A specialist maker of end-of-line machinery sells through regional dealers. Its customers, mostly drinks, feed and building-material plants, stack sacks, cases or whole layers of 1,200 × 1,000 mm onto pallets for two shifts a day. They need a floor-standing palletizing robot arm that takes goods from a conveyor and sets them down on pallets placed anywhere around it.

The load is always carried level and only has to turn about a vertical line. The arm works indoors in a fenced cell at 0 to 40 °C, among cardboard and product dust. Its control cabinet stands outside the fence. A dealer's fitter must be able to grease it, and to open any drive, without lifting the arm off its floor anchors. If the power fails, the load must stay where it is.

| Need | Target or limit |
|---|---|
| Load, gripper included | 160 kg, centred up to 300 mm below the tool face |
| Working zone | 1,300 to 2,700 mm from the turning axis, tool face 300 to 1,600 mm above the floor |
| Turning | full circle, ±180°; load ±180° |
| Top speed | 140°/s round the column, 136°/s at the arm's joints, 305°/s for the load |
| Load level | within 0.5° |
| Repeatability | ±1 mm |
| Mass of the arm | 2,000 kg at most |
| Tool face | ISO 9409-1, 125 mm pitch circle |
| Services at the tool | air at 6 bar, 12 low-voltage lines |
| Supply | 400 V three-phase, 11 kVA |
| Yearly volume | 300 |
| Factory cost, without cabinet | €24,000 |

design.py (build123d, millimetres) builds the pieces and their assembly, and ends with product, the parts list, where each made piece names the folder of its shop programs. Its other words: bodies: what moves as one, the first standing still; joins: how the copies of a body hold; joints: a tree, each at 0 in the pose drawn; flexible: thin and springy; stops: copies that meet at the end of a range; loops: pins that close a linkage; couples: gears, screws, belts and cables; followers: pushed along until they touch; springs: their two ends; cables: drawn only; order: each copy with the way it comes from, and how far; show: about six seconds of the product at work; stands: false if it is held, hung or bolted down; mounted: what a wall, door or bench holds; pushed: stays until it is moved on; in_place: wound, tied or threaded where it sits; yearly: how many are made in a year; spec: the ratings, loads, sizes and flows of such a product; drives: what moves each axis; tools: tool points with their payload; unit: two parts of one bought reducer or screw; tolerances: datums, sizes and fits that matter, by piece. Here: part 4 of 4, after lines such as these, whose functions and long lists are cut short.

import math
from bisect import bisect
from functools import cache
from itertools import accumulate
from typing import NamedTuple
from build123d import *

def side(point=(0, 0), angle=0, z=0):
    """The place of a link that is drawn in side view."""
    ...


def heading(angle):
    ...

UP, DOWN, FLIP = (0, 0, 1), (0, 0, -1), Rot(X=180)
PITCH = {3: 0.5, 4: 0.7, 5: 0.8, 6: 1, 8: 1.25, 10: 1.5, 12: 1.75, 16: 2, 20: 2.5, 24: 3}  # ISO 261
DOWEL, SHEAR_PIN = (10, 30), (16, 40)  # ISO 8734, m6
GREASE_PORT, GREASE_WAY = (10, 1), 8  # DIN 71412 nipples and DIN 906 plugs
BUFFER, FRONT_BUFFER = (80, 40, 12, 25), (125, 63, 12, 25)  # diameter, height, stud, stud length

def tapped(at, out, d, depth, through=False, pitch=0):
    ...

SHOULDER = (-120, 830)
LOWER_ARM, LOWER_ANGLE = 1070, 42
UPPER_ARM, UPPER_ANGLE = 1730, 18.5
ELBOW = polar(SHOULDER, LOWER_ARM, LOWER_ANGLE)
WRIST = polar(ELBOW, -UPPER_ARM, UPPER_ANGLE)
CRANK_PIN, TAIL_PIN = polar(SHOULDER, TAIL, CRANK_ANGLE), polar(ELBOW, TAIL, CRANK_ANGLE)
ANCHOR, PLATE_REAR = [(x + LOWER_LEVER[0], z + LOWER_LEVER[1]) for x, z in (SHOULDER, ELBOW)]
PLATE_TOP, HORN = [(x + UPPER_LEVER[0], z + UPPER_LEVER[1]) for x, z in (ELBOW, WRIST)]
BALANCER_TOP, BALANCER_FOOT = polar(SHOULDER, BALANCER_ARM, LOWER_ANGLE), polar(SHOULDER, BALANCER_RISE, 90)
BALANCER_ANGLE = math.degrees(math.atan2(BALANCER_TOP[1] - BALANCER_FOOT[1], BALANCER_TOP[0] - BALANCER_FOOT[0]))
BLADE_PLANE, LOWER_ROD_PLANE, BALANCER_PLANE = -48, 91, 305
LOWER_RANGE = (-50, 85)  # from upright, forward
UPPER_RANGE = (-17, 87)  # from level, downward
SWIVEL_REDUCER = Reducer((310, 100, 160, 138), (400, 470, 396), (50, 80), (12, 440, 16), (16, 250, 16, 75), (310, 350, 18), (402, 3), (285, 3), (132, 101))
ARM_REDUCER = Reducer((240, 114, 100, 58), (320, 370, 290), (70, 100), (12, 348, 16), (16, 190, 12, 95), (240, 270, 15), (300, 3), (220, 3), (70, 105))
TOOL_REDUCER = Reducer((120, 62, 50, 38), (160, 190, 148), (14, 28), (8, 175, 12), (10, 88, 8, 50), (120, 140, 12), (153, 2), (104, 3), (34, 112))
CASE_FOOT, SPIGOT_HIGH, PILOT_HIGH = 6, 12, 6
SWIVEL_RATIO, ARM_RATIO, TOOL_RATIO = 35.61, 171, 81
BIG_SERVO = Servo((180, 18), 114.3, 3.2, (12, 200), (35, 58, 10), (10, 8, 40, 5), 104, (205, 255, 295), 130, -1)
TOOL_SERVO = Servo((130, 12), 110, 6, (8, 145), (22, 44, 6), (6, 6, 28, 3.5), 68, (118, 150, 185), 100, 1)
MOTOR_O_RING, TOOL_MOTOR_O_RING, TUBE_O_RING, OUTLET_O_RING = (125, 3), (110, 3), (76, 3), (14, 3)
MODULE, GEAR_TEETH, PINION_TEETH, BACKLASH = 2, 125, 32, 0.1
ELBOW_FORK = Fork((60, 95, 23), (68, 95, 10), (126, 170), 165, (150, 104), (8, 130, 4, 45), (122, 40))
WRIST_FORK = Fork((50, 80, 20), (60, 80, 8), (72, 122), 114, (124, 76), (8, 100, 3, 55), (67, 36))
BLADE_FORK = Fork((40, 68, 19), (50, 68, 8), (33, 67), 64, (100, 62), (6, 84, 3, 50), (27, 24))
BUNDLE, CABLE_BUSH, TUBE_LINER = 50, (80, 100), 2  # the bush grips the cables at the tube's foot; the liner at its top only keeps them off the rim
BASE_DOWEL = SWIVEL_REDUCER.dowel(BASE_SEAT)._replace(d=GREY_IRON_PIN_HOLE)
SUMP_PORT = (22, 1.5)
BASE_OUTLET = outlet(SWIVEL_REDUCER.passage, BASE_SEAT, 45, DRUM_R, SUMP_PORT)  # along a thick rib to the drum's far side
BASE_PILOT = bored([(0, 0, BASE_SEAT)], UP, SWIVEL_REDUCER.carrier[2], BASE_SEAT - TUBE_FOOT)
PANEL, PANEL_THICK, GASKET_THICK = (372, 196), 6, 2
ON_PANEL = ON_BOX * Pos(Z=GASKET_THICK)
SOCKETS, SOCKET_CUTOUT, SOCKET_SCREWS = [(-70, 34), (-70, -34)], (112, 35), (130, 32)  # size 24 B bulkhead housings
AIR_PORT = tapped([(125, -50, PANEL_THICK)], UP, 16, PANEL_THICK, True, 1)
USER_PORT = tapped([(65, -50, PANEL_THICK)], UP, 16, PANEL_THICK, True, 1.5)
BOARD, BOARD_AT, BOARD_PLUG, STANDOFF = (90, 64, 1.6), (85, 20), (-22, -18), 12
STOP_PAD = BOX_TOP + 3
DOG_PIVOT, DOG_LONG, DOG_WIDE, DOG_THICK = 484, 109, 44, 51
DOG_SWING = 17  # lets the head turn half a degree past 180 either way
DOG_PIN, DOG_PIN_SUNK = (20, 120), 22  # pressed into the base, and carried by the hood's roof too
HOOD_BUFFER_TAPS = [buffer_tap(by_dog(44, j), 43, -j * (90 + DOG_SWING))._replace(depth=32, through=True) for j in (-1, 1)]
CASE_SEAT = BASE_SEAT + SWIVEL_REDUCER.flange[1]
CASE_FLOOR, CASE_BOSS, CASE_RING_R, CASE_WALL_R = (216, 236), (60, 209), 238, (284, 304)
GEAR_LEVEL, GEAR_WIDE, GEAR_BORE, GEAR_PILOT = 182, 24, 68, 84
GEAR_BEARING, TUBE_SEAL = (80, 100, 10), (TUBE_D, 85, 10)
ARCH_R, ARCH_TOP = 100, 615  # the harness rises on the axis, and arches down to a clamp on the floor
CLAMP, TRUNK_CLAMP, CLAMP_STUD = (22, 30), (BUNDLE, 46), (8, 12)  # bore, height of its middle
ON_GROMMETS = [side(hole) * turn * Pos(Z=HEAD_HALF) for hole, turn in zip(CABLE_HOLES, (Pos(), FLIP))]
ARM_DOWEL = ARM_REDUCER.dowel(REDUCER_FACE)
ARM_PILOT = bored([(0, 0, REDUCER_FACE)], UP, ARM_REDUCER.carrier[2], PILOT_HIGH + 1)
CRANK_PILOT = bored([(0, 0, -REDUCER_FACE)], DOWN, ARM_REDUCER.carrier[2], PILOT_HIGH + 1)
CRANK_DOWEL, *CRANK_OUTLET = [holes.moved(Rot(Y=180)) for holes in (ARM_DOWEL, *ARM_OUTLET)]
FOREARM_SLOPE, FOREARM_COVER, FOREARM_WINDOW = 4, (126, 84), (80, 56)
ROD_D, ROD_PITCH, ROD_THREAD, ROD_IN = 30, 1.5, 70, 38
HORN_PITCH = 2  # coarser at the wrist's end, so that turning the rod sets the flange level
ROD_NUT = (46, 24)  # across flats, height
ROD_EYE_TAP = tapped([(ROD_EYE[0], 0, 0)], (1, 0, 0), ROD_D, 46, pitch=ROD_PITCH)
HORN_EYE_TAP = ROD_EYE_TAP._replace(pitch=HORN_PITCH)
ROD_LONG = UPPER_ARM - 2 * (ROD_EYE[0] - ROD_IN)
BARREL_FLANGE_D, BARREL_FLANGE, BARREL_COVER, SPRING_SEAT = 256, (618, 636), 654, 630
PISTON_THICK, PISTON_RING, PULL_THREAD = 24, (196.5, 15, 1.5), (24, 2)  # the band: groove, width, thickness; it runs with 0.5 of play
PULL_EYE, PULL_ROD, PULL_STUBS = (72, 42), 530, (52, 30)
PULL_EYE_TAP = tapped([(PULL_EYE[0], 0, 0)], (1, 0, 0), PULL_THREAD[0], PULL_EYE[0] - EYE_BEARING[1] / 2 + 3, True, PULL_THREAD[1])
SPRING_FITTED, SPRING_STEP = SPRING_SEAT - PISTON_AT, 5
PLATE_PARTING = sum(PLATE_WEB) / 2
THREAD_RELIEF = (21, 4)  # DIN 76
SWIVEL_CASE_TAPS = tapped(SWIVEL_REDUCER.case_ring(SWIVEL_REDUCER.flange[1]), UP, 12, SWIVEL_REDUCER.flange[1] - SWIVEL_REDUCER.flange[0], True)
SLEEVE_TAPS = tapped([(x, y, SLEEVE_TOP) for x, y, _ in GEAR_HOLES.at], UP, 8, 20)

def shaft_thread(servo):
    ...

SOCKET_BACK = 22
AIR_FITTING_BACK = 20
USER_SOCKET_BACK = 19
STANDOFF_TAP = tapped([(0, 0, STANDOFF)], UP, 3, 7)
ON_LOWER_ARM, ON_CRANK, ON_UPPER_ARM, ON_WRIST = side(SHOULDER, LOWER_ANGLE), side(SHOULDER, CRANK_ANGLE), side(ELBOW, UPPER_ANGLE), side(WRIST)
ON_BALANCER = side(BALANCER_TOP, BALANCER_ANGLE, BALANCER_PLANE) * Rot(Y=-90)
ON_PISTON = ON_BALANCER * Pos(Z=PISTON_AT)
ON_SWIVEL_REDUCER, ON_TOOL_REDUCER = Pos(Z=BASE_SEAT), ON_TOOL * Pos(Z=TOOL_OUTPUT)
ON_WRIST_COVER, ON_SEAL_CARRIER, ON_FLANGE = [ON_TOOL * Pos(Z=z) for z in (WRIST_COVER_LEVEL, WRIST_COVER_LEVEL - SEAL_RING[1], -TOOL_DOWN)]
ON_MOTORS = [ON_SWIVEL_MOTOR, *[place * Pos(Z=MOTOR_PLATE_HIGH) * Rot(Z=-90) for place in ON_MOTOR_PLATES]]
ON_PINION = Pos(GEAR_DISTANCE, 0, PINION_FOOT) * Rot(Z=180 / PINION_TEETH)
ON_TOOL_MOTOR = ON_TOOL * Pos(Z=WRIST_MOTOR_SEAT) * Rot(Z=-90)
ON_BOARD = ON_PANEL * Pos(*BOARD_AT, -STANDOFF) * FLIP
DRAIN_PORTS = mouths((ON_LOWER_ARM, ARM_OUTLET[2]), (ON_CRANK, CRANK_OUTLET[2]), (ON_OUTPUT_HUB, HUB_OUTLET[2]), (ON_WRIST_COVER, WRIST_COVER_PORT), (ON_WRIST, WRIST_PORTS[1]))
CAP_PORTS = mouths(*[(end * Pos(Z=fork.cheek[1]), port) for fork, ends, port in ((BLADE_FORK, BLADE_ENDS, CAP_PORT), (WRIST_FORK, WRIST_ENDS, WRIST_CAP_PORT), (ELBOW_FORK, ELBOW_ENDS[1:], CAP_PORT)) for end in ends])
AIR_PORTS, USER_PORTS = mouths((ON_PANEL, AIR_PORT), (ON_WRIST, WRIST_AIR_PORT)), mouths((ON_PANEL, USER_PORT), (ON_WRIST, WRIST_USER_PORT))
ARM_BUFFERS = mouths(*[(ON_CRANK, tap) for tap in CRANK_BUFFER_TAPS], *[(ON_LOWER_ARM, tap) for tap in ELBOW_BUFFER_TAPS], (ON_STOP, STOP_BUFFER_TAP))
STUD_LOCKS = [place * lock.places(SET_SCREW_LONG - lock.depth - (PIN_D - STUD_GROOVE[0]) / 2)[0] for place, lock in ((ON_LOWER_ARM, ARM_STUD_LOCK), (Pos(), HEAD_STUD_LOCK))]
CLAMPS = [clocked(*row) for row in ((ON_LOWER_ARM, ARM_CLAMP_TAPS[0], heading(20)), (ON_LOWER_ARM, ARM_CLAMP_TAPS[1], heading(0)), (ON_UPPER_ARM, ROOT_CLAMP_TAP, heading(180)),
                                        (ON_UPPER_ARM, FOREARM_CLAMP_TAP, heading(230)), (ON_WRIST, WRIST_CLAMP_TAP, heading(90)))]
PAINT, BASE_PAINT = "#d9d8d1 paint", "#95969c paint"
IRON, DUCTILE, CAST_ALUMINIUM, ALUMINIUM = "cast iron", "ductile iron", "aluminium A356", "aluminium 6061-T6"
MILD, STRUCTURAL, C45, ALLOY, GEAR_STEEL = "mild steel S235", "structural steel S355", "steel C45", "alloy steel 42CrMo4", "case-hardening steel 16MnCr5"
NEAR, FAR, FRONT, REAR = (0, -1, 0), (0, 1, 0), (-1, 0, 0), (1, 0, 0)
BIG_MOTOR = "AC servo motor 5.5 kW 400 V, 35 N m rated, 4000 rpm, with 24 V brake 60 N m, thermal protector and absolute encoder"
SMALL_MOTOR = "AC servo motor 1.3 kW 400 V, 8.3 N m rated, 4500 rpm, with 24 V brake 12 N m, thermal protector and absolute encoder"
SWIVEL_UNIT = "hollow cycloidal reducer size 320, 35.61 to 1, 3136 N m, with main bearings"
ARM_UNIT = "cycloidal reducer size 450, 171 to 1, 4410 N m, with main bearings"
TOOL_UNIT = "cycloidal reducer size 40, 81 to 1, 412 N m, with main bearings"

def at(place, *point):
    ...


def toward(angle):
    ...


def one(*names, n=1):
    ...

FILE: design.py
def many(name, count, lot=0):
    """The copies of a piece, or one lot of that many."""
    return [f"{name}-{lot * count + k + 1}" for k in range(count)]


def made(material, finish, *names):
    return {name: {"folder": name.lower().replace(" ", "_"), "material": material, "finish": finish} for name in names}


def threaded(material, finish, name, threads):
    return {name: {**made(material, finish, name)[name], "threads": threads}}


def bought(name, material, finish, grams, *threads):
    return {"bought": name, "material": material, "finish": finish, "grams": grams, **({"threads": list(threads)} if threads else {})}


def stud(d, start, end, pitch=0):
    return {"male": True, "d": d, "pitch": pitch or PITCH[d], "from": [0, 0, start], "to": [0, 0, end]}


def bearing(name, sold_as, grams):
    return {f"{name} bearing {half} ring": bought(sold_as, "bearing steel 100Cr6", "ground steel", round(grams * share)) for half, share in (("inner", 0.7), ("outer", 0.3))}


def rings(name, n=1):
    return one(f"{name} bearing inner ring", f"{name} bearing outer ring", n=n)


def seal(sizes, grams):
    return bought("rotary shaft seal {} x {} x {}, type AS, nbr".format(*sizes), "rubber NBR", "black rubber", grams)


def servo_motor(name, sold_as, servo, grams):
    return {f"{name} stator": bought(sold_as, C45, "#26272b paint", grams[0]), f"{name} rotor": bought(sold_as, C45, "ground steel", grams[1], *shaft_thread(servo).threads()),
            f"{name} brake": bought(sold_as, C45, "#26272b paint", grams[2]), f"{name} encoder": bought(sold_as, ALUMINIUM, "#3a3b40 paint", grams[3])}


def put(copies, way, travel=150):
    return {"put": copies, "from": way, "travel": travel}


def screw_in(copy, place, travel=30):
    return put([copy], place.z_axis.direction, travel)


def steer(copies, *path):
    return {"put": copies, "path": path}


def thread_in(copy, link, *path):
    """A way in whose moves are given in a link's own frame."""
    return steer([copy], *[Vector(at(link, move)) - link.position for move in path])


def group(name, first, *rest):
    return {"group": name, "steps": [{"put": first}, *rest]}


def motor_parts(name, n=1):
    return one(f"{name} stator", f"{name} rotor", f"{name} brake", f"{name} encoder", n=n)


def caps(name, lot):
    return one("Elbow cap", "Elbow nipple cap") if name == "Elbow" else many(f"{name} cap", 2, lot)


def in_fork(name, lot, screws):
    return [c for piece in ("seal", "bearing outer ring", "shim") for c in many(f"{name} {piece}", 2, lot)] + caps(name, lot) + many(f"{name} cap screw", 2 * screws, lot)


def fork_joins(name, lot, fork, pin, tongue):
    # A draw bolt in the pin's end pulls it home, against a sleeve that stands on the link.
    return [[pin, tongue, "press"], *[[c, seat, "press"] for piece, seat in (("seal", fork), ("bearing outer ring", fork), ("bearing inner ring", pin)) for c in many(f"{name} {piece}", 2, lot)]]


def fork_steps(name, lot, pin, screws):
    order = [put([pin], FAR, 400)]
    for k, way in enumerate((NEAR, FAR), 2 * lot):
        order += [put(copies, way, 80) for copies in (many(f"{name} seal", 1, k), rings(name, k + 1), many(f"{name} shim", 1, k), [caps(name, lot)[k % 2]], many(f"{name} cap screw", screws, k))]
    return order


def eye_steps(*numbers):
    return [put(copies, NEAR, 60) for n in numbers for copies in (rings("Eye", n), one("Eye circlip", n=n))]


def washer_steps(n, way):
    return [put(one(piece, n=n), way, 60) for piece in ("End washer", "End screw")]


def shoulder_steps(k, out, back):
    n = k + 1
    return [group(f"reducer {n}", one("Arm reducer case", "Arm reducer carrier", n=n), put(one("Arm reducer seal", n=n), back, 40)),
            put(one("Arm hub O-ring", "Outlet O-ring", n=n), out, 200), put([f"@reducer {n}"], out, 200), put(many("Carrier bolt", 12, k), out, 200), put(one("Arm reducer O-ring", n=n), out), put(one("Motor plate", n=n), out),
            put(many("Arm case screw", 16, k), out), put(one("Fill nipple", "Motor O-ring", n=n + 1), out),
            group(f"motor {n}", motor_parts("Motor", n + 1), put(one("Motor key", n=n + 1), DOWN, 100), put(one("Arm reducer input", n=n), back), put(one("Input gear screw", n=n), back)),
            put([f"@motor {n}"], out, 200), put(many("Motor screw", 4, n), out, 330)]


class Lead(NamedTuple):
    """A cable or hose, with its place in the trunk that passes the swivel and in the bundle that goes on through the arms"""

    d: float
    in_trunk: tuple
    in_arm: tuple = ()


POWER_LINES, SIGNAL_LINES = [Lead(16, (0, y)) for y in (-16, 0, 16)], [Lead(7, (12, y)) for y in (-8, 0, 8)]
TOOL_LINES = [Lead(11, (-11.5, -8), (-5.4, 0)), Lead(7, (-11.5, -17.5), (1.5, -7))]
USER_LINE, AIR_LINE = Lead(9, (-13, 2.5), (6.4, 0)), Lead(8, (-12, 11.5), (1.4, 6.8))
BEND, TRUNK_BEND, TRUNK_LEVEL = 3.5, 50, 28  # a resting bend's radius, in diameters; the bend under the tube; the trunk's height in the channel


def bends(body, radius, *corners):
    """A run of (body, point, direction) along corners, each taken in an arc."""
    points = [Vector(*corner) for corner in corners]
    ways = [(b - a).normalized() for a, b in zip(points, points[1:])]
    run = [(body, points[0], ways[0])]
    for point, come, go in zip(points[1:], ways, ways[1:]):
        half = math.radians(come.get_angle(go)) / 2
        middle = point + (go - come).normalized() * radius * (1 / math.cos(half) - 1)
        run += [(body, point - come * radius * math.tan(half), come), (body, middle, (come + go).normalized()), (body, point + go * radius * math.tan(half), go)]
    return [*run, (body, points[-1], ways[-1])]


def beside(run, lane):
    """A line that keeps its place in a bundle along the whole run."""
    line, offset, before = [], Vector(lane), run[0][2]
    for body, point, way in run:
        offset, before = offset - (before + way) * (offset.dot(way) / (1 + before.dot(way))), way
        line.append((body, point + offset, way))
    return line


def onward(run, line, ahead, *corners):
    """A line leaves its bundle: straight ahead to its first corner, and on through the others."""
    body, point, way = run[-1]
    return run + bends(body, BEND * line.d, point, point + way * ahead, *corners)


def cable(d, finish, run):
    return {"d": d, "finish": finish, "through": [*[here for here, after in zip(run, run[1:]) if (after[1] - here[1]).length > 3], run[-1]]}


def station(body, place, point, way):
    return (body, Vector(at(place, point)), (Vector(at(place, way)) - place.position).normalized())


def in_clamp(body, k):
    return [station(body, CLAMPS[k], (x, 0, CLAMP[1]), heading(0)) for x in (-10, 10)]


# Only the bush at the tube's foot and the clamp on the gear case hold the trunk: the 1.0 m between them takes the swivel's half turn either way.
TRUNK_FLOOR = CASE_FLOOR[1] + TRUNK_CLAMP[1]
TRUNK = [*bends("head", ARCH_R, (0, 0, ARCH_TOP - ARCH_R), (0, 0, ARCH_TOP), (-2 * ARCH_R, 0, ARCH_TOP), (-2 * ARCH_R, 0, ARCH_TOP - ARCH_R)),
         *bends("head", 68, (-2 * ARCH_R, 0, 400), (-2 * ARCH_R, 0, TRUNK_FLOOR), (-2 * ARCH_R, -170, TRUNK_FLOOR), (-130, -170, TRUNK_FLOOR))]
# The arm's bundle is clamped on both sides of each pivot, and lies between the clamps in an open bow that is longer than the widest span.
ARM_BUNDLE = [station("head", Pos(), (-20, -45, 560), (-1, 0, 3)), station("lower arm", ON_LOWER_ARM, (-140, -10, 38), (8, 5, -1)), *in_clamp("lower arm", 0),
              *bends("lower arm", 150, *[at(ON_LOWER_ARM, p) for p in ((140, 39, 18), (260, 85, 35), (540, 85, 60), (690, 35, 80), (740, 35, 80))]), *in_clamp("lower arm", 1),
              station("upper arm", ON_UPPER_ARM, (-20, -84, 0), DOWN), station("upper arm", ON_UPPER_ARM, (-120, -66, -66), heading(160)), *in_clamp("upper arm", 2),
              *bends("upper arm", 80, *[at(ON_UPPER_ARM, p) for p in ((-390, 56, -32), (-480, 90, 0), (-700, 85, 0), (-1560, 53, -20), (-1590, 17, -20))]), *in_clamp("upper arm", 3),
              station("upper arm", ON_UPPER_ARM, (-1715, -84, -20), (-10, 2, -1)), station("wrist", ON_WRIST, (-178, 20, -86), (1, 10, 1)), *in_clamp("wrist", 4),
              *bends("wrist", 45, *[at(CLAMPS[4], x, 0, CLAMP[1] + z) for x, z in ((10, 0), (62, 0), (62, 45))])]


def up_the_tube(start, line):
    x, y = line.in_trunk
    return bends("base", TRUNK_BEND - x, start, (470, *start[1:]), (360, y, 85 + x), (295, y, TRUNK_LEVEL + x), (x, y, TRUNK_LEVEL + x), (x, y, CABLE_BUSH[1]))


def from_socket(which, pin, line):
    return up_the_tube(at(ON_PANEL, SOCKETS[which][0] + 24 * pin - 36, SOCKETS[which][1], PANEL_THICK - SOCKET_BACK), line)


def to_motor(k, which, line):
    x, y, z = BIG_SERVO.plugs()[which]
    trunk, plug = beside(TRUNK, line.in_trunk), [at(ON_MOTORS[k], x, y - 70, z), at(ON_MOTORS[k], x, y, z)]
    if k == 0:
        return onward(trunk, line, 130, *plug)
    wall = [at(ON_GROMMETS[k - 1], 14 * which - 5, 0, out) for out in (-100, 80)]
    rise = [(-75 - 20 * which, -170, 400)] if k == 1 else [(-60 - 20 * which, -110, wall[0][2])]
    return onward(trunk, line, 30 + 30 * k - 20 * which, *rise, *wall, at(ON_MOTORS[k], x + 110, y - 70, z), *plug)


def to_wrist(line, *corners):
    return onward([station("head", Pos(), (*line.in_trunk, 430), UP), *beside(ARM_BUNDLE, line.in_arm)], line, 20, *corners)


def to_tool_motor(which, line):
    x, y, z = TOOL_SERVO.plugs()[which]
    return to_wrist(line, *[at(ON_TOOL_MOTOR, p) for p in ((x, y + 44, 264), (x, y + 44, z), (x, y, z))])


def port_to_port(line, ports, back):
    _, y, z = at(ON_WRIST.inverse() * ports[1])
    down = [at(ON_WRIST, *p, z) for p in ((-222, 164), (-222, -15), (-248, y))]
    return up_the_tube(at(ports[0], 0, 0, -back), line) + to_wrist(line, *down, at(ports[1], 0, 0, -back))


EYE_SEATS = ["Lower rod-1", "Lower rod-1", "Rod eye-1", "Balancer lug-1", "Pull rod eye-1", "Horn eye-1"]
BRACKET_PINS = ["Shear pin-4", "Shear pin-5"]
DOWEL_SEATS = one("Upper arm root", "Upper arm root", "Output hub", "Output hub", "Base", "Gear case", "Lower arm", "Crank")
LOWER_TRAVEL = [90 + end - LOWER_ANGLE for end in LOWER_RANGE]
UPPER_TRAVEL = [end - UPPER_ANGLE for end in UPPER_RANGE]
BALANCER_DOWN, BALANCER_UP, TO_WRIST, TO_TAIL = toward(BALANCER_ANGLE + 180), toward(BALANCER_ANGLE), toward(UPPER_ANGLE + 180), toward(UPPER_ANGLE)


def in_eyes(*numbers):
    return [c for n in numbers for c in one("Eye bearing outer ring", "Eye circlip", n=n)]


def on_pins(*numbers):
    return [c for n in numbers for c in one("Eye bearing inner ring", "End washer", "End screw", n=n)]


def hinge(name, on, moves, point, z=0, **more):
    return {"name": name, "type": "hinge", "on": on, "moves": moves, "at": at(side(point, z=z)), "axis": NEAR, **more}


def spindle(name, on, place, **more):
    return {"name": name, "type": "hinge", "on": on, "moves": name, "at": at(place), "axis": place.z_axis.direction, **more}


def carrier_seat(pilot, pin):
    """The tolerances of a reducer's seat: its face and its pilot are the datums of the pin's hole."""
    x, y, z = pin.at[0]
    inside = z - pilot.out[2] * PILOT_HIGH / 2
    skin = [pilot.d / 2, 0, inside]
    return {"datums": [[x + pin.d, y, z], skin], "features": [{"at": skin, "size": "H7", "position": 0.05}, {"at": [x, y, inside], "position": 0.05}]}


def loop(first, second, point, z=0):
    return {"between": [first, second], "at": at(side(point, z=z)), "axis": NEAR}


# Cap screws are class 12.9, tightened to torque; in aluminium to that of class 8.8.
# Screws, buffers, harness clamps and the pull rod's eye go in with medium thread lock, plugs and nipples with sealant; the earth screw goes in dry, on its serrated washer.
SCREWS = {
    "ISO4762 M3x6": ["Board screw"], "ISO4762 M4x12": ["Socket screw"], "ISO4762 M5x16": ["Presser screw"],
    "ISO4762 M6x16": ["Tube screw", "Connector plate screw", "Blade cap screw", "Pin screw", "Stud screw"], "ISO4762 M6x25": ["Seal carrier screw"], "ISO4762 M6x45": ["Tool input screw"],
    "ISO4762 M8x16": ["Earth screw"], "ISO4762 M8x20": ["Hood screw"], "ISO4762 M8x25": ["Elbow cap screw", "Wrist cap screw"], "ISO4762 M8x30": ["Gear screw", "Tool motor screw"],
    "ISO4762 M8x35": ["Tool case screw"], "ISO4762 M8x40": ["Wrist cover screw"], "ISO4762 M10x25": ["Tool flange screw"], "ISO4762 M10x35": ["Balancer screw"],
    "ISO4762 M10x45": ["Input gear screw", "Sleeve screw"], "ISO4762 M10x65": ["Hub bolt"], "ISO4762 M12x35": ["Motor screw"], "ISO4762 M12x70": ["Arm case screw", "Stop screw"],
    "ISO4762 M12x110": ["Swivel case screw"], "ISO4762 M16x50": ["Forearm screw"], "ISO4762 M16x80": ["Anchor screw"], "ISO4762 M16x100": ["Base bolt"],
    "ISO4762 M16x120": ["Carrier bolt"], "ISO4762 M20x45": ["Rim screw"], "ISO10642 M10x25": ["End screw"], "ISO4026 M8x20": ["Stud set screw"],
    "ISO7380 M6x12": ["Side cover screw", "Arm cover screw", "Channel cover screw", "Clip screw"], "ISO7380 M10x16": ["Blanking screw"],
}
PAINTED_OVER = ["Side cover screw", "Arm cover screw", "Clip screw", "Blanking screw", "Rim screw", "Forearm screw", "Pin screw", "Blade cap screw", "Elbow cap screw", "Wrist cap screw"]

product = {
    "name": "Four-axis palletizing industrial robot arm, 160 kg",
    "yearly": 300,
    "pieces": {
        **made(IRON, BASE_PAINT, "Base", "Gear case"),
        **made(IRON, PAINT, "Motor plate"),
        **made(DUCTILE, PAINT, "Turning head", "Rod anchor", "Lower arm", "Crank", "Upper arm root", "Forearm", "Elbow plate"),
        **made(CAST_ALUMINIUM, PAINT, "Wrist housing"),
        **made(DUCTILE, BASE_PAINT, "Stop hood"),
        **made(ALUMINIUM, PAINT, "Wrist cover", "Seal carrier"),
        **made(MILD, BASE_PAINT, "Connector plate", "Channel cover"),
        **made(MILD, PAINT, "Side cover", "Root cover", "Tail cover", "Forearm cover"),
        **made(STRUCTURAL, PAINT, "Blade link", "Lower rod", "Balancer lug", "Balancer cap", "Balancer barrel", "Balancer flange", "Balancer cover"),
        **made(C45, PAINT, "Elbow cap", "Elbow nipple cap", "Wrist cap", "Blade cap", "Stop housing", "Output hub", "Horn sleeve"),
        **made(C45, "blackened steel", "Cable tube", "Elbow spacer", "Presser ring", "Guide tube", "Piston"),
        **made(ALLOY, "blackened steel", "Stop dog"),
        **made(C45, "zinc steel", "End washer"),
        **made(C45, "yellow zinc steel", "Tool flange"),
        **made(ALLOY, "ground steel", "Elbow shaft", "Wrist shaft", "Blade pin"),
        **made(ALLOY, PAINT, "Rod pin", "Anchor pin", "Plate stud", "Balancer stud"),
        **made(GEAR_STEEL, "ground steel", "Centre gear", "Pinion"),
        **made("spring steel", "blackened steel", "Outer spring", "Inner spring"),
        **made("rubber NBR", "black rubber", "Connector gasket"),
        **made("FR4", "green", "Battery board"),
        **threaded(MILD, PAINT, "Upper rod", [stud(ROD_D, 0, ROD_THREAD, HORN_PITCH), stud(ROD_D, ROD_LONG - ROD_THREAD, ROD_LONG, ROD_PITCH)]),
        **threaded(C45, PAINT, "Rod eye", ROD_EYE_TAP.threads()),
        **threaded(C45, PAINT, "Horn eye", HORN_EYE_TAP.threads()),
        **threaded(C45, PAINT, "Pull rod eye", PULL_EYE_TAP.threads()),
        **threaded(ALLOY, "chrome", "Pull rod", [stud(PULL_THREAD[0], *ends, PULL_THREAD[1]) for ends in ((-PULL_STUBS[0], -20), (PULL_ROD + THREAD_RELIEF[1], PULL_ROD + PULL_STUBS[1]))]),
        **servo_motor("Motor", BIG_MOTOR, BIG_SERVO, (19000, 10000, 5000, 1000)),
        **servo_motor("Tool motor", SMALL_MOTOR, TOOL_SERVO, (5600, 3000, 1900, 500)),
        "Swivel reducer case": bought(SWIVEL_UNIT, ALLOY, "blackened steel", 38000, *SWIVEL_CASE_TAPS.threads()),
        "Swivel reducer carrier": bought(SWIVEL_UNIT, ALLOY, "ground steel", 40000),
        "Swivel reducer input": bought(SWIVEL_UNIT, ALLOY, "ground steel", 4500, *SLEEVE_TAPS.threads()),
        "Arm reducer case": bought(ARM_UNIT, ALLOY, "blackened steel", 32000),
        "Arm reducer carrier": bought(ARM_UNIT, ALLOY, "ground steel", 33000),
        "Arm reducer input": bought(ARM_UNIT, ALLOY, "ground steel", 1100),
        "Tool reducer case": bought(TOOL_UNIT, ALLOY, "blackened steel", 2400),
        "Tool reducer carrier": bought(TOOL_UNIT, ALLOY, "ground steel", 5200),
        "Tool reducer input": bought(TOOL_UNIT, ALLOY, "ground steel", 400),
        **bearing("Elbow", "taper roller bearing 32012, 60 x 95 x 23", 590),
        **bearing("Wrist", "taper roller bearing 32010, 50 x 80 x 20", 370),
        **bearing("Blade", "taper roller bearing 32008, 40 x 68 x 19", 270),
        **bearing("Eye", "sealed double-row taper roller bearing 30 x 58 x 42", 480),
        **bearing("Plate", "crossed roller bearing RB7013 UU, sealed, 70 x 100 x 13", 350),
        **bearing("Hub", "spherical roller bearing 24013-2RS C3, sealed, 65 x 100 x 35", 950),
        **bearing("Gear", "ball bearing 6816 C3, 80 x 100 x 10", 150),
        "Swivel seal": seal(SWIVEL_REDUCER.seal, 520), "Arm reducer seal": seal(ARM_REDUCER.seal, 260), "Tool seal": seal(TOOL_REDUCER.seal, 80), "Tube seal": seal(TUBE_SEAL, 45),
        "Elbow seal": seal(ELBOW_FORK.seal, 60), "Wrist seal": seal(WRIST_FORK.seal, 38), "Blade seal": seal(BLADE_FORK.seal, 30),
        **{name: bought("O-ring {} x {}, NBR 70".format(*size), "rubber NBR", "black rubber", round(size[0] * size[1] ** 2 / 330, 1))
           for name, size in (("Swivel O-ring", SWIVEL_REDUCER.o_ring), ("Arm reducer O-ring", ARM_REDUCER.o_ring), ("Tool reducer O-ring", TOOL_REDUCER.o_ring), ("Motor O-ring", MOTOR_O_RING),
                              ("Base O-ring", SWIVEL_REDUCER.face_ring), ("Arm hub O-ring", ARM_REDUCER.face_ring), ("Output hub O-ring", TOOL_REDUCER.face_ring),
                              ("Tube O-ring", TUBE_O_RING), ("Tool motor O-ring", TOOL_MOTOR_O_RING), ("Outlet O-ring", OUTLET_O_RING))},
        **{name: {"bought": size, **({"finish": PAINT} if name in PAINTED_OVER else {})} for size, names in SCREWS.items() for name in names},
        **{name: bought("hardened dowel pin ISO 8734 {} x {}".format(*size), "bearing steel 100Cr6", "ground steel", grams) for name, size, grams in (("Dowel", DOWEL, 18), ("Shear pin", SHEAR_PIN, 63), ("Dog pin", DOG_PIN, 295))},
        "Diamond pin": bought("hardened diamond locating pin {} x {}, straight m6 shank".format(*DOWEL), "bearing steel 100Cr6", "ground steel", 15),
        "Motor key": bought("parallel key DIN6885 A 10 x 8 x 40", C45, "ground steel", 24),
        "Tool motor key": bought("parallel key DIN6885 A 6 x 6 x 28", C45, "ground steel", 8),
        "Eye circlip": {**bought("bore circlip DIN 472 58 x 2, groove 61 x 2.15", "spring steel", "blackened steel", 10), "flexible": True},
        **{f"{name} shim": bought("bearing shim pack {} x {} x {}".format(*fork.shim()), "spring steel", "ground steel", 5) for name, fork in (("Elbow", ELBOW_FORK), ("Wrist", WRIST_FORK), ("Blade", BLADE_FORK))},
        "Eye bolt": bought("eye bolt DIN580 M24, 1800 kg", "forged steel C15E", PAINT, 810, stud(24, -36, 0)),
        **{name: bought("stop buffer {} x {}, urethane 90 Shore A, steel stud M{} x {}".format(*size), "rubber", "black rubber", grams, stud(size[2], -size[3], 0))
           for name, size, grams in (("Dog buffer", BUFFER, 330), ("Arm buffer", BUFFER, 330), ("Front buffer", FRONT_BUFFER, 1150))},
        **dict.fromkeys(["Fill nipple", "Cap nipple"], bought("straight cone-head lubricating nipple, M10x1 x 5.5, 11 across flats", MILD, "zinc steel", 7, stud(GREASE_PORT[0], -5.5, 0, GREASE_PORT[1]))),
        "Drain plug": bought("pipe plug DIN906 M10x1, steel, hexagon socket 5", MILD, "zinc steel", 4, stud(GREASE_PORT[0], -8, 0, GREASE_PORT[1])),

        "Sump plug": bought("pipe plug DIN906 M22x1.5, steel, hexagon socket 10", MILD, "zinc steel", 24, stud(SUMP_PORT[0], -10, 0, SUMP_PORT[1])),
        **{name: bought(f"hexagon nut DIN 934 M{ROD_D}x{pitch}", MILD, PAINT, 220, *tapped([(0, 0, 0)], DOWN, ROD_D, ROD_NUT[1], True, pitch).threads())
           for name, pitch in (("Rod lock nut", ROD_PITCH), ("Horn lock nut", HORN_PITCH))},
        "Piston nut": bought("all-metal lock nut ISO 10513 M24x2", C45, "zinc steel", 115, *tapped([(0, 0, 0)], DOWN, PULL_THREAD[0], 24, True, PULL_THREAD[1]).threads()),
        "Guide bush": bought("sintered bronze bush 30 x 38 x 30", "sintered bronze", "bronze", 85),
        "Guide ring": {**bought("piston guide band 15 x 1.5, filled PTFE, cut from the roll", "PTFE", "brown plastic", 30), "flexible": True},
        "Cable bush": bought("strain relief sleeve 56 x 20 for a cable bundle, NBR", "rubber NBR", "black rubber", 10),
        "Tube liner": bought("cable protection bush for a 56 bore, polyamide", "nylon PA6", "black plastic", 10),
        **{name: bought(f"rubber-lined cable clamp {size[0]}, two halves, stud M8", MILD, "zinc steel", grams, stud(CLAMP_STUD[0], -CLAMP_STUD[1], 0))
           for name, size, grams in (("Harness clamp", CLAMP, 65), ("Trunk clamp", TRUNK_CLAMP, 110))},
        "Cable grommet": bought("split rubber grommet for a 42 hole in a 20 wall, NBR", "rubber NBR", "black rubber", 30),
        "Earth washer": bought("serrated lock washer DIN 6798 A 8.4", "spring steel", "zinc steel", 1),
        "Standoff": bought("brass board spacer M3, 12 high, with stud", "brass C360", "brass", 3, stud(3, -6, 0), *STANDOFF_TAP.threads()),
        "Power socket": bought("heavy-duty connector size 24 B, bulkhead housing, modular inserts 70 A 690 V with earth", "aluminium A380", "grey paint", 420),
        "Signal socket": bought("heavy-duty connector size 24 B, bulkhead housing, 64 pins 10 A 250 V with earth", "aluminium A380", "grey paint", 340),
        "User socket": bought("circular connector M12 A, panel socket M16x1.5, 12 pins 1.5 A 30 V", "brass C360", "nickel", 25, stud(USER_PORT.d, -15, 0, USER_PORT.pitch)),
        "Air fitting": bought("push-in bulkhead fitting M16x1, 8 mm tube, 10 bar", "brass C360", "nickel", 35, stud(AIR_PORT.d, -AIR_FITTING_BACK, 0, AIR_PORT.pitch)),
    },
    "bodies": {
        "base": ["Base-1"],
        "dog": ["Stop dog-1"],
        "head": [*one("Turning head", "Gear case", "Swivel reducer case", "Swivel seal", "Swivel O-ring", "Gear bearing outer ring", "Tube seal", "Side cover", "Rod anchor", "Anchor pin", "Stop housing"),
                 *[c for name, count in (("Swivel case screw", 14), ("Rim screw", 6), ("Eye bolt", 4), ("Side cover screw", 6), ("Motor stator", 3), ("Motor brake", 3), ("Motor encoder", 3),
                                         ("Motor O-ring", 3), ("Motor screw", 12), ("Arm reducer case", 2), ("Arm reducer seal", 2), ("Arm reducer O-ring", 2), ("Motor plate", 2), ("Arm case screw", 32),
                                         ("Fill nipple", 3), ("Anchor screw", 4), ("Stop screw", 2), ("Pin screw", 3), ("Cable grommet", 2)) for c in many(name, count)],
                 "Trunk clamp-1", "Front buffer-1", "Arm buffer-5", "Shear pin-3", *BRACKET_PINS, "Diamond pin-4", *one("Balancer stud", "Stud set screw", n=2), *on_pins(1, 5)],
        "centre gear": [*one("Centre gear", "Swivel reducer input", "Gear bearing inner ring"), *many("Gear screw", 6)],
        "swivel rotor": [*one("Motor rotor", "Motor key", "Pinion"), *one("End washer", "End screw", n=6)],
        "lower arm rotor": [*one("Motor rotor", "Motor key", n=2), *one("Arm reducer input", "Input gear screw")],
        "upper arm rotor": [*one("Motor rotor", "Motor key", n=3), *one("Arm reducer input", "Input gear screw", n=2)],
        "lower arm": [*one("Lower arm", "Arm reducer carrier", "Arm hub O-ring", "Outlet O-ring", "Drain plug", "Hub bearing outer ring", "Balancer stud", "Stud set screw"), *many("Carrier bolt", 12),
                      *in_fork("Elbow", 0, 4), *on_pins(4), *many("Arm buffer", 2, 1), *many("Harness clamp", 2), "Diamond pin-5", "Cap nipple-7"],
        "crank": [*one("Crank", "Hub bearing inner ring"), *one("Arm reducer carrier", "Arm hub O-ring", "Outlet O-ring", "Drain plug", n=2), *many("Carrier bolt", 12, 1),
                  *in_fork("Blade", 0, 3), *many("Cap nipple", 2), *many("Arm buffer", 2), "Diamond pin-6"],
        "blade": ["Blade link-1", *many("Blanking screw", 4), *many("Blade pin", 2), *many("Blade bearing inner ring", 4)],
        "upper arm": [*one("Upper arm root", "Forearm", "Tail cover", "Forearm cover", "Elbow shaft", "Wrist shaft"), *many("Root cover", 2), *many("Forearm screw", 6), *many("Dowel", 2),
                      *many("Arm cover screw", 8), *in_fork("Blade", 1, 3), *many("Cap nipple", 2, 1), *many("Elbow spacer", 2), *many("Harness clamp", 2, 1), "Clip screw-1",
                      *[c for name in ("Elbow", "Wrist", "Plate") for c in many(f"{name} bearing inner ring", 2)]],
        "elbow plate": [*one("Elbow plate", "Plate stud", "Presser ring", "Rod pin"), *many("Plate bearing outer ring", 2), *many("Presser screw", 8), *many("Stud screw", 6), *many("Pin screw", 3, 1), *on_pins(2, 3)],
        "lower rod": ["Lower rod-1", *in_eyes(1, 2)],
        "upper rod": [*one("Upper rod", "Rod eye", "Horn eye", "Rod lock nut", "Horn lock nut"), *in_eyes(3, 6)],
        "wrist": [*one("Wrist housing", "Tool motor stator", "Tool motor brake", "Tool motor encoder", "Tool reducer case", "Tool reducer O-ring", "Tool motor O-ring", "Wrist cover", "Seal carrier", "Horn sleeve", "Sleeve screw"),
                  *in_fork("Wrist", 0, 3), *many("Tool motor screw", 4), *many("Tool seal", 2), *many("Tool case screw", 12), *many("Wrist cover screw", 4), *many("Seal carrier screw", 4),
                  *one("Fill nipple", "Drain plug", n=4), *one("Rod pin", "Air fitting", "User socket", n=2), *many("Pin screw", 3, 2), *many("Cap nipple", 2, 2), *one("Harness clamp", "Drain plug", n=5), "Eye bearing inner ring-6"],
        "tool rotor": one("Tool motor rotor", "Tool motor key", "Tool reducer input", "Tool input screw"),
        "tool": [*one("Tool flange", "Output hub", "Output hub O-ring", "Tool reducer carrier"), *many("Hub bolt", 8), *many("Tool flange screw", 6), *many("Diamond pin", 2), "Drain plug-3"],
        "barrel": [*one("Balancer barrel", "Balancer cap", "Balancer lug", "Balancer flange", "Balancer cover", "Guide tube", "Outer spring", "Inner spring"),
                   *many("Balancer screw", 8), *many("Guide bush", 2), *in_eyes(4)],
        "pull rod": [*one("Pull rod", "Piston", "Guide ring", "Piston nut", "Pull rod eye"), *in_eyes(5)],
    },
    "joins": [
        *fork_joins("Elbow", 0, "Lower arm-1", "Elbow shaft-1", "Upper arm root-1"), *fork_joins("Wrist", 0, "Wrist housing-1", "Wrist shaft-1", "Forearm-1"),
        *fork_joins("Blade", 0, "Crank-1", "Blade pin-1", "Blade link-1"), *fork_joins("Blade", 1, "Upper arm root-1", "Blade pin-2", "Blade link-1"),
        *[[c, seat, "press"] for c, seat in zip(many("Eye bearing outer ring", 6), EYE_SEATS)],  # their cones slide on, and the end screws clamp them
        *[[*pair, "press"] for pair in (one("Gear bearing inner ring", "Centre gear"), one("Hub bearing inner ring", "Crank"))],  # their outer rings slide
        *[[*pair, "press"] for pair in (one("Swivel seal", "Swivel reducer case"), one("Tube seal", "Gear case"), one("Arm reducer seal", "Arm reducer case"), one("Arm reducer seal", "Arm reducer case", n=2),
                                        one("Tool seal", "Tool reducer case"), ["Tool seal-2", "Seal carrier-1"], one("Balancer stud", "Lower arm"), ["Balancer stud-2", "Turning head-1"],
                                        one("Guide tube", "Balancer cover"), ["Shear pin-3", "Rod anchor-1"], *zip(many("Dowel", 2) + many("Diamond pin", 6), DOWEL_SEATS))],
        *[[c, seat, "press"] for copies, seat in ((many("Guide bush", 2), "Guide tube-1"), (one("Cable bush", "Tube liner"), "Cable tube-1"), ([*many("Shear pin", 2), "Dog pin-1"], "Base-1"),
                                                  (BRACKET_PINS, "Turning head-1")) for c in copies],
        *[[*pair, "weld"] for pair in (one("Balancer lug", "Balancer cap"), one("Balancer cap", "Balancer barrel"), one("Balancer flange", "Balancer barrel"))],  # MAG fillets all round; no beads drawn
    ],
    "joints": [
        {"name": "swivel", "type": "hinge", "on": "base", "moves": "head", "at": [0, 0, CASE_SEAT], "axis": UP, "range": [-180, 180]},
        # The two arms' ranges depend on each other: the controller keeps the angle between them within ELBOW_RANGE, short of the crank's dead centres and
        # backed by the two buffers in the lower arm's fork, and keeps the wrist off the base and the floor. They stand here as two free ranges
        hinge("lower arm", "head", "lower arm", SHOULDER, range=LOWER_TRAVEL),
        hinge("upper arm", "head", "crank", SHOULDER, range=UPPER_TRAVEL, after={"lower arm": 80}),
        hinge("elbow", "lower arm", "upper arm", ELBOW),
        hinge("blade", "crank", "blade", CRANK_PIN, BLADE_PLANE),
        hinge("elbow plate", "upper arm", "elbow plate", ELBOW, PLATE_PARTING),
        hinge("lower rod", "head", "lower rod", ANCHOR, LOWER_ROD_PLANE),
        hinge("wrist", "upper arm", "wrist", WRIST),
        hinge("upper rod", "elbow plate", "upper rod", PLATE_TOP),
        spindle("tool", "wrist", ON_TOOL_REDUCER, range=[-360, 360]),
        hinge("barrel", "lower arm", "barrel", BALANCER_TOP, BALANCER_PLANE),
        {"name": "pull rod", "type": "slide", "on": "barrel", "moves": "pull rod", "at": at(ON_BALANCER, 0, 0, SPRING_SEAT), "axis": BALANCER_DOWN},
        spindle("centre gear", "head", Pos(Z=GEAR_LEVEL)),
        *[spindle(f"{axis} rotor", "head", place) for axis, place in zip(("swivel", "lower arm", "upper arm"), ON_MOTORS)],
        spindle("tool rotor", "wrist", ON_TOOL_MOTOR),
        spindle("dog", "base", Pos(DOG_PIVOT, 0, STOP_PAD), range=[-DOG_SWING, DOG_SWING], holds_by="load"),  # it lies free until the head's lug pushes it
    ],
    "stops": [{"joint": "dog", "at": way * DOG_SWING, "between": ["Stop dog-1", buffer]} for way, buffer in zip((1, -1), many("Dog buffer", 2))],
    "loops": [loop("blade", "upper arm", TAIL_PIN, BLADE_PLANE), loop("lower rod", "elbow plate", PLATE_REAR, LOWER_ROD_PLANE),
              loop("upper rod", "wrist", HORN), loop("pull rod", "head", BALANCER_FOOT, BALANCER_PLANE)],
    "couples": [
        {"follows": "centre gear", "drive": "swivel", "ratio": SWIVEL_RATIO, "between": one("Swivel reducer input", "Swivel reducer carrier"), "unit": True},
        {"follows": "swivel rotor", "drive": "centre gear", "ratio": -GEAR_TEETH / PINION_TEETH, "between": one("Pinion", "Centre gear")},
        {"follows": "lower arm rotor", "drive": "lower arm", "ratio": ARM_RATIO, "between": one("Arm reducer input", "Arm reducer carrier"), "unit": True},
        {"follows": "upper arm rotor", "drive": "upper arm", "ratio": -ARM_RATIO, "between": one("Arm reducer input", "Arm reducer carrier", n=2), "unit": True},
        {"follows": "tool rotor", "drive": "tool", "ratio": TOOL_RATIO, "between": one("Tool reducer input", "Tool reducer carrier"), "unit": True},
    ],
    "followers": [{"joint": "dog", "between": one("Stop dog", "Turning head"), "pushed": True}],
    "springs": [{"copy": c, "from": ["pull rod", at(ON_PISTON, 0, 0, step)], "to": ["barrel", at(ON_BALANCER, 0, 0, SPRING_SEAT - step)]} for c, step in (("Outer spring-1", 0), ("Inner spring-1", SPRING_STEP))],
    # Held at worst with the payload: lower arm 5,900 N m, which the balancer brings to 3,400; upper arm 3,930.
    "drives": [
        {"joint": "swivel", "by": one("Motor stator", "Motor rotor"), "rated": 3100, "peak": 7800, "speed": 140, "brake": True},
        {"joint": "lower arm", "by": one("Motor stator", "Motor rotor", n=2), "rated": 4400, "peak": 11000, "speed": 136, "brake": True},
        {"joint": "upper arm", "by": one("Motor stator", "Motor rotor", n=3), "rated": 4400, "peak": 11000, "speed": 136, "brake": True},
        {"joint": "tool", "by": one("Tool motor stator", "Tool motor rotor"), "rated": 410, "peak": 1020, "speed": 305, "brake": True},
    ],
    "tools": [{"on": "Tool flange-1", "at": at(ON_FLANGE), "payload_kg": 160}],
    # The cabinet (three-phase mains, 11 kVA) holds the four servo drives; its stop buttons and the gate of the cell's fence
    # open two contactors ahead of them and drop the brake supply. The fence is the guard for the linkage's pinch points.
    # Rail 400 V three-phase, drives to power socket: S, L and U 21 A rated and 55 A peak on 4 x 6 mm2 each, T 5.5 A and 14 A on 4 x 1.5 mm2; one core is the earth.
    # Four power cables side by side in a duct at 40 C, with 90 C insulation, may carry 26 A and 11 A.
    # Rail 24 V, cabinet's brake relays to power socket: 1 A to each of the four brakes, on a pair in its motor's power cable.
    # Rail 5 V, drives to signal socket: 0.15 A to each of the four encoders, with its serial pair and the thermal protector's pair, in the signal cables.
    # Rail 3.6 V, lithium cell on the battery board to signal socket: 0.1 mA to each encoder while the cabinet is off, on a pair in the signal cables.
    # Rail 24 V, cabinet's fused input and output board to user socket: 12 cores of 1.5 A to the like socket on the wrist, for the gripper's valves and sensors.
    # The cabinet's breaker and the drives' current limits protect these rails. The earth screw on the cable box takes the site's own earth lead.
    # Tool air, 6 bar: one 8 mm hose from the connector plate to the wrist.
    "cables": [
        *[cable(line.d, "black rubber", from_socket(which, k, line) + to_motor(k, which, line)) for which, lines in enumerate((POWER_LINES, SIGNAL_LINES)) for k, line in enumerate(lines)],
        *[cable(line.d, "black rubber", from_socket(which, 3, line) + to_tool_motor(which, line)) for which, line in enumerate(TOOL_LINES)],
        cable(AIR_LINE.d, "#c9a23a plastic", port_to_port(AIR_LINE, AIR_PORTS, AIR_FITTING_BACK)),
        cable(USER_LINE.d, "black rubber", port_to_port(USER_LINE, USER_PORTS, USER_SOCKET_BACK)),
        cable(4, "grey plastic", bends("base", 16, at(ON_BOARD, *BOARD_PLUG, BOARD[2]), at(ON_BOARD, *BOARD_PLUG, 50), *[at(ON_PANEL, SOCKETS[1][0] + 49, SOCKETS[1][1], z) for z in (-62, PANEL_THICK - SOCKET_BACK)])),
    ],
    # The swivel is built, and opened, from above: the base stays on its floor.
    "order": [
        {"put": ["Base-1"]}, group("cable tube", one("Cable tube"), put(one("Cable bush"), DOWN), put(one("Tube liner"), UP)),
        put(one("Channel cover"), DOWN, 50), put(many("Channel cover screw", 4), DOWN, 50), screw_in("Sump plug-1", BASE_OUTLET[2].places()[0]),
        put([*one("Tube O-ring", "Base O-ring"), "Diamond pin-3"], UP, 300), put(["@cable tube"], UP, 300), put(many("Tube screw", 4), UP, 300), put(one("Earth washer"), UP), put(one("Earth screw"), UP),
        group("stop hood", one("Stop hood"), *[steer([c], Vector(tap.out) * (BUFFER[3] + 1), (0, 0, -100)) for c, tap in zip(many("Dog buffer", 2), HOOD_BUFFER_TAPS)]),
        put([*many("Shear pin", 2), "Dog pin-1"], UP), put(one("Stop dog"), UP), put(["@stop hood"], UP), put(many("Hood screw", 4), UP),
        group("swivel reducer", one("Swivel reducer case", "Swivel reducer carrier", "Swivel reducer input"), put(one("Swivel seal"), DOWN, 40), put(one("Swivel O-ring"), UP)),
        put(["@swivel reducer"], UP, 350), put(many("Base bolt", 15), UP, 350), put(one("Centre gear"), UP), put(many("Gear screw", 6), UP), put(rings("Gear"), UP),
        put(one("Gear case"), UP, 250), put(many("Swivel case screw", 14), UP, 250), put([*one("Tube seal", "Fill nipple", "Motor O-ring", "Trunk clamp"), "Diamond pin-4"], UP),
        group("swivel motor", motor_parts("Motor"), put(one("Motor key"), ON_PINION.x_axis.direction), put(one("Pinion"), DOWN), *washer_steps(6, DOWN)),
        put(["@swivel motor"], UP, 200), put(many("Motor screw", 4), UP, 330), put(one("Turning head"), UP, 300), put(many("Rim screw", 6), UP, 100),
        put(["Cable grommet-1"], NEAR, 50), put(["Cable grommet-2"], FAR, 50), put([*many("Eye bolt", 4), "Front buffer-1"], UP, 500), put(["Balancer stud-2", *BRACKET_PINS], NEAR),
        screw_in("Stud set screw-2", STUD_LOCKS[1]), put(one("Rod anchor"), NEAR, 250), put([*many("Anchor screw", 4), "Shear pin-3"], FAR, 100),
        put(one("Stop housing"), FAR, 400), put(many("Stop screw", 2), FAR, 100), screw_in("Arm buffer-5", ARM_BUFFERS[4]),
        group("crank", one("Crank"), put(["Diamond pin-6"], FAR), put(rings("Hub"), NEAR), screw_in("Drain plug-2", DRAIN_PORTS[1]), *[screw_in(*pair) for pair in zip(many("Arm buffer", 2), ARM_BUFFERS)]),
        group("lower links", one("Lower arm"), put(["Balancer stud-1", "Diamond pin-5"], NEAR), screw_in("Stud set screw-1", STUD_LOCKS[0]), screw_in("Drain plug-1", DRAIN_PORTS[0]),
              *[screw_in(*pair, 200) for pair in zip(many("Arm buffer", 2, 1), ARM_BUFFERS[2:])],
              thread_in("Harness clamp-1", ON_LOWER_ARM, (0, 0, 14), (-72, -14, 0), (0, 0, 200)), thread_in("Harness clamp-2", ON_LOWER_ARM, (0, 14, 0), (450, 0, 0)), put(["@crank"], FAR, 250)),
        put(["@lower links"], UP, 500), *shoulder_steps(0, NEAR, FAR), *shoulder_steps(1, FAR, NEAR),
        group("lower rod", one("Lower rod"), *eye_steps(1, 2)),
        group("elbow plate", one("Elbow plate"), put(rings("Plate"), NEAR), put(rings("Plate", 2), NEAR), put(one("Presser ring", "Plate stud"), NEAR), put(many("Presser screw", 8) + many("Stud screw", 6), NEAR),
              put(one("Elbow spacer"), FAR), put(["Elbow spacer-2"], NEAR), put(["@lower rod"], NEAR), *washer_steps(2, NEAR)),
        group("upper arm", one("Upper arm root"), put(many("Dowel", 2), TO_WRIST), put(one("Forearm"), TO_WRIST), put(many("Forearm screw", 6), TO_WRIST, 100), put(one("Clip screw"), NEAR),
              thread_in("Harness clamp-3", ON_UPPER_ARM, (0, 37, 0), (20, 0, 0), (0, 0, -150)), thread_in("Harness clamp-4", ON_UPPER_ARM, (0, 0, 33), (0, -150, 0)),
              *[put(copies, way) for k, way in enumerate((NEAR, FAR)) for copies in (many("Root cover", 1, k), many("Arm cover screw", 2, k))],
              put(["@elbow plate"], toward(UPPER_ANGLE - 78), 700)),
        put(["@upper arm"], toward(LOWER_ANGLE), 1000), *fork_steps("Elbow", 0, "Elbow shaft-1", 4),
        put(one("Anchor pin"), NEAR, 250), put(many("Pin screw", 3), NEAR), *[steer(one(piece), (0, 28, 0), (500, 0, 0)) for piece in ("End washer", "End screw")],
        put(one("Blade link"), TO_TAIL, 300), put(many("Blanking screw", 4), NEAR, 50), *fork_steps("Blade", 0, "Blade pin-1", 3), *fork_steps("Blade", 1, "Blade pin-2", 3),
        group("tool motor", motor_parts("Tool motor"), put(one("Tool motor key"), NEAR), put(one("Tool reducer input"), DOWN), put(one("Tool input screw", "Tool motor O-ring"), DOWN)),
        group("tool reducer", one("Tool reducer case", "Tool reducer carrier"), put(one("Tool seal"), DOWN), put(one("Tool reducer O-ring"), UP)),
        group("seal carrier", one("Seal carrier"), put(["Tool seal-2"], UP)),
        group("output hub", one("Output hub"), put(["Output hub O-ring-1", "Diamond pin-1"], UP), put(["Diamond pin-2"], DOWN), screw_in("Drain plug-3", DRAIN_PORTS[2])),
        group("wrist", one("Wrist housing"), put(["@tool reducer"], DOWN), put(many("Tool case screw", 12), DOWN), put(one("Wrist cover"), DOWN), put(many("Wrist cover screw", 4), DOWN),
              put(["@seal carrier"], DOWN), put(many("Seal carrier screw", 4), DOWN), put(["@output hub"], DOWN), steer(many("Hub bolt", 8), (0, 0, 150), (-250, 0, 0)),
              put(one("Tool flange"), DOWN), put(many("Tool flange screw", 6), DOWN), steer(["@tool motor"], (0, 0, 115), (-250, 0, 0)),
              steer(["Tool motor screw-3", "Tool motor screw-2"], (0, 0, 50), (-250, 0, 0)), steer(["Tool motor screw-1", "Tool motor screw-4"], (0, 0, 30), (250, 0, 0)),
              put(["Drain plug-4", "Drain plug-5"], NEAR), put(["Fill nipple-4"], FAR), put(one("Air fitting", "User socket", n=2), FRONT), thread_in("Harness clamp-5", ON_WRIST, (0, 0, 14), (-250, 0, 0))),
        put(["@wrist"], FRONT, 250), *fork_steps("Wrist", 0, "Wrist shaft-1", 3), *[screw_in(*pair) for pair in zip(many("Cap nipple", 7), CAP_PORTS)],
        group("upper rod", one("Upper rod"), *[put(one(f"{end} {piece}"), way) for end, way in (("Rod", TO_TAIL), ("Horn", TO_WRIST)) for piece in ("lock nut", "eye")], *eye_steps(3, 6)),
        put(["@upper rod"], UP), put(many("Rod pin", 2), NEAR), put(many("Pin screw", 9)[3:], NEAR), *washer_steps(3, FAR), put(one("Horn sleeve"), FAR), put(one("Sleeve screw"), FAR),
        group("barrel", one("Balancer barrel"), put(one("Balancer flange"), BALANCER_DOWN), put(one("Balancer cap"), BALANCER_UP), put(one("Balancer lug"), BALANCER_UP)),
        group("piston", one("Pull rod"), put(one("Piston"), BALANCER_UP), put(one("Piston nut"), BALANCER_UP), {"put": one("Guide ring"), "in_place": "wound"}),
        group("balancer", one("Balancer cover"), put(one("Guide tube"), BALANCER_UP), put(one("Guide bush"), BALANCER_UP), put(["Guide bush-2"], BALANCER_DOWN),
              put(one("Inner spring", "Outer spring"), BALANCER_UP), put(["@piston"], BALANCER_UP, 650), put(one("Pull rod eye"), BALANCER_DOWN),
              put(["@barrel"], BALANCER_UP, 600), put(many("Balancer screw", 8), BALANCER_DOWN, 300), *eye_steps(4, 5)),
        put(["@balancer"], NEAR, 450), *washer_steps(4, NEAR), *washer_steps(5, NEAR),
        group("connector plate", one("Connector plate"), put(one("Power socket", "Signal socket", "User socket", "Air fitting"), REAR), put(many("Socket screw", 8), REAR),
              put(many("Standoff", 4), FRONT), put(one("Battery board"), FRONT), put(many("Board screw", 4), FRONT)),
        put(one("Connector gasket"), REAR), put(["@connector plate"], REAR), put(many("Connector plate screw", 6), REAR),
        put(one("Side cover", "Tail cover"), NEAR, 50), put([*many("Side cover screw", 6), *many("Arm cover screw", 2, 2)], NEAR, 50),
        *[put(copies, toward(UPPER_ANGLE + FOREARM_SLOPE - 90), 50) for copies in (one("Forearm cover"), many("Arm cover screw", 2, 3))],
    ],
    "show": [
        {"move": {"lower arm": 75, "upper arm": 26}, "seconds": 1.3},
        {"move": {"lower arm": 45, "upper arm": -12}, "seconds": 0.9},
        {"move": {"swivel": 90, "tool": 180}, "seconds": 1.1},
        {"move": {"lower arm": 100, "upper arm": 12}, "seconds": 1},
        {"move": {"lower arm": 50, "upper arm": -10}, "seconds": 0.9},
        {"move": {"swivel": 0, "tool": 0, "lower arm": 0, "upper arm": 0}, "seconds": 1.3},
    ],
    "spec": {"grams": 1700000, "volts": 400, "watts": 11000, "mates": [["Tool flange-1", "PCD 125"]],
             "flows": [{"of": "air", "bar": 6, "in": at(AIR_PORTS[0], 0, 0, 15), "out": at(AIR_PORTS[1], 0, 0, 15), "bore": 5}]},
    "tolerances": {"Base": carrier_seat(BASE_PILOT, BASE_DOWEL), "Lower arm": carrier_seat(ARM_PILOT, ARM_DOWEL), "Crank": carrier_seat(CRANK_PILOT, CRANK_DOWEL)},
    "stands": False,
    "mounted": ["Base-1"],
}
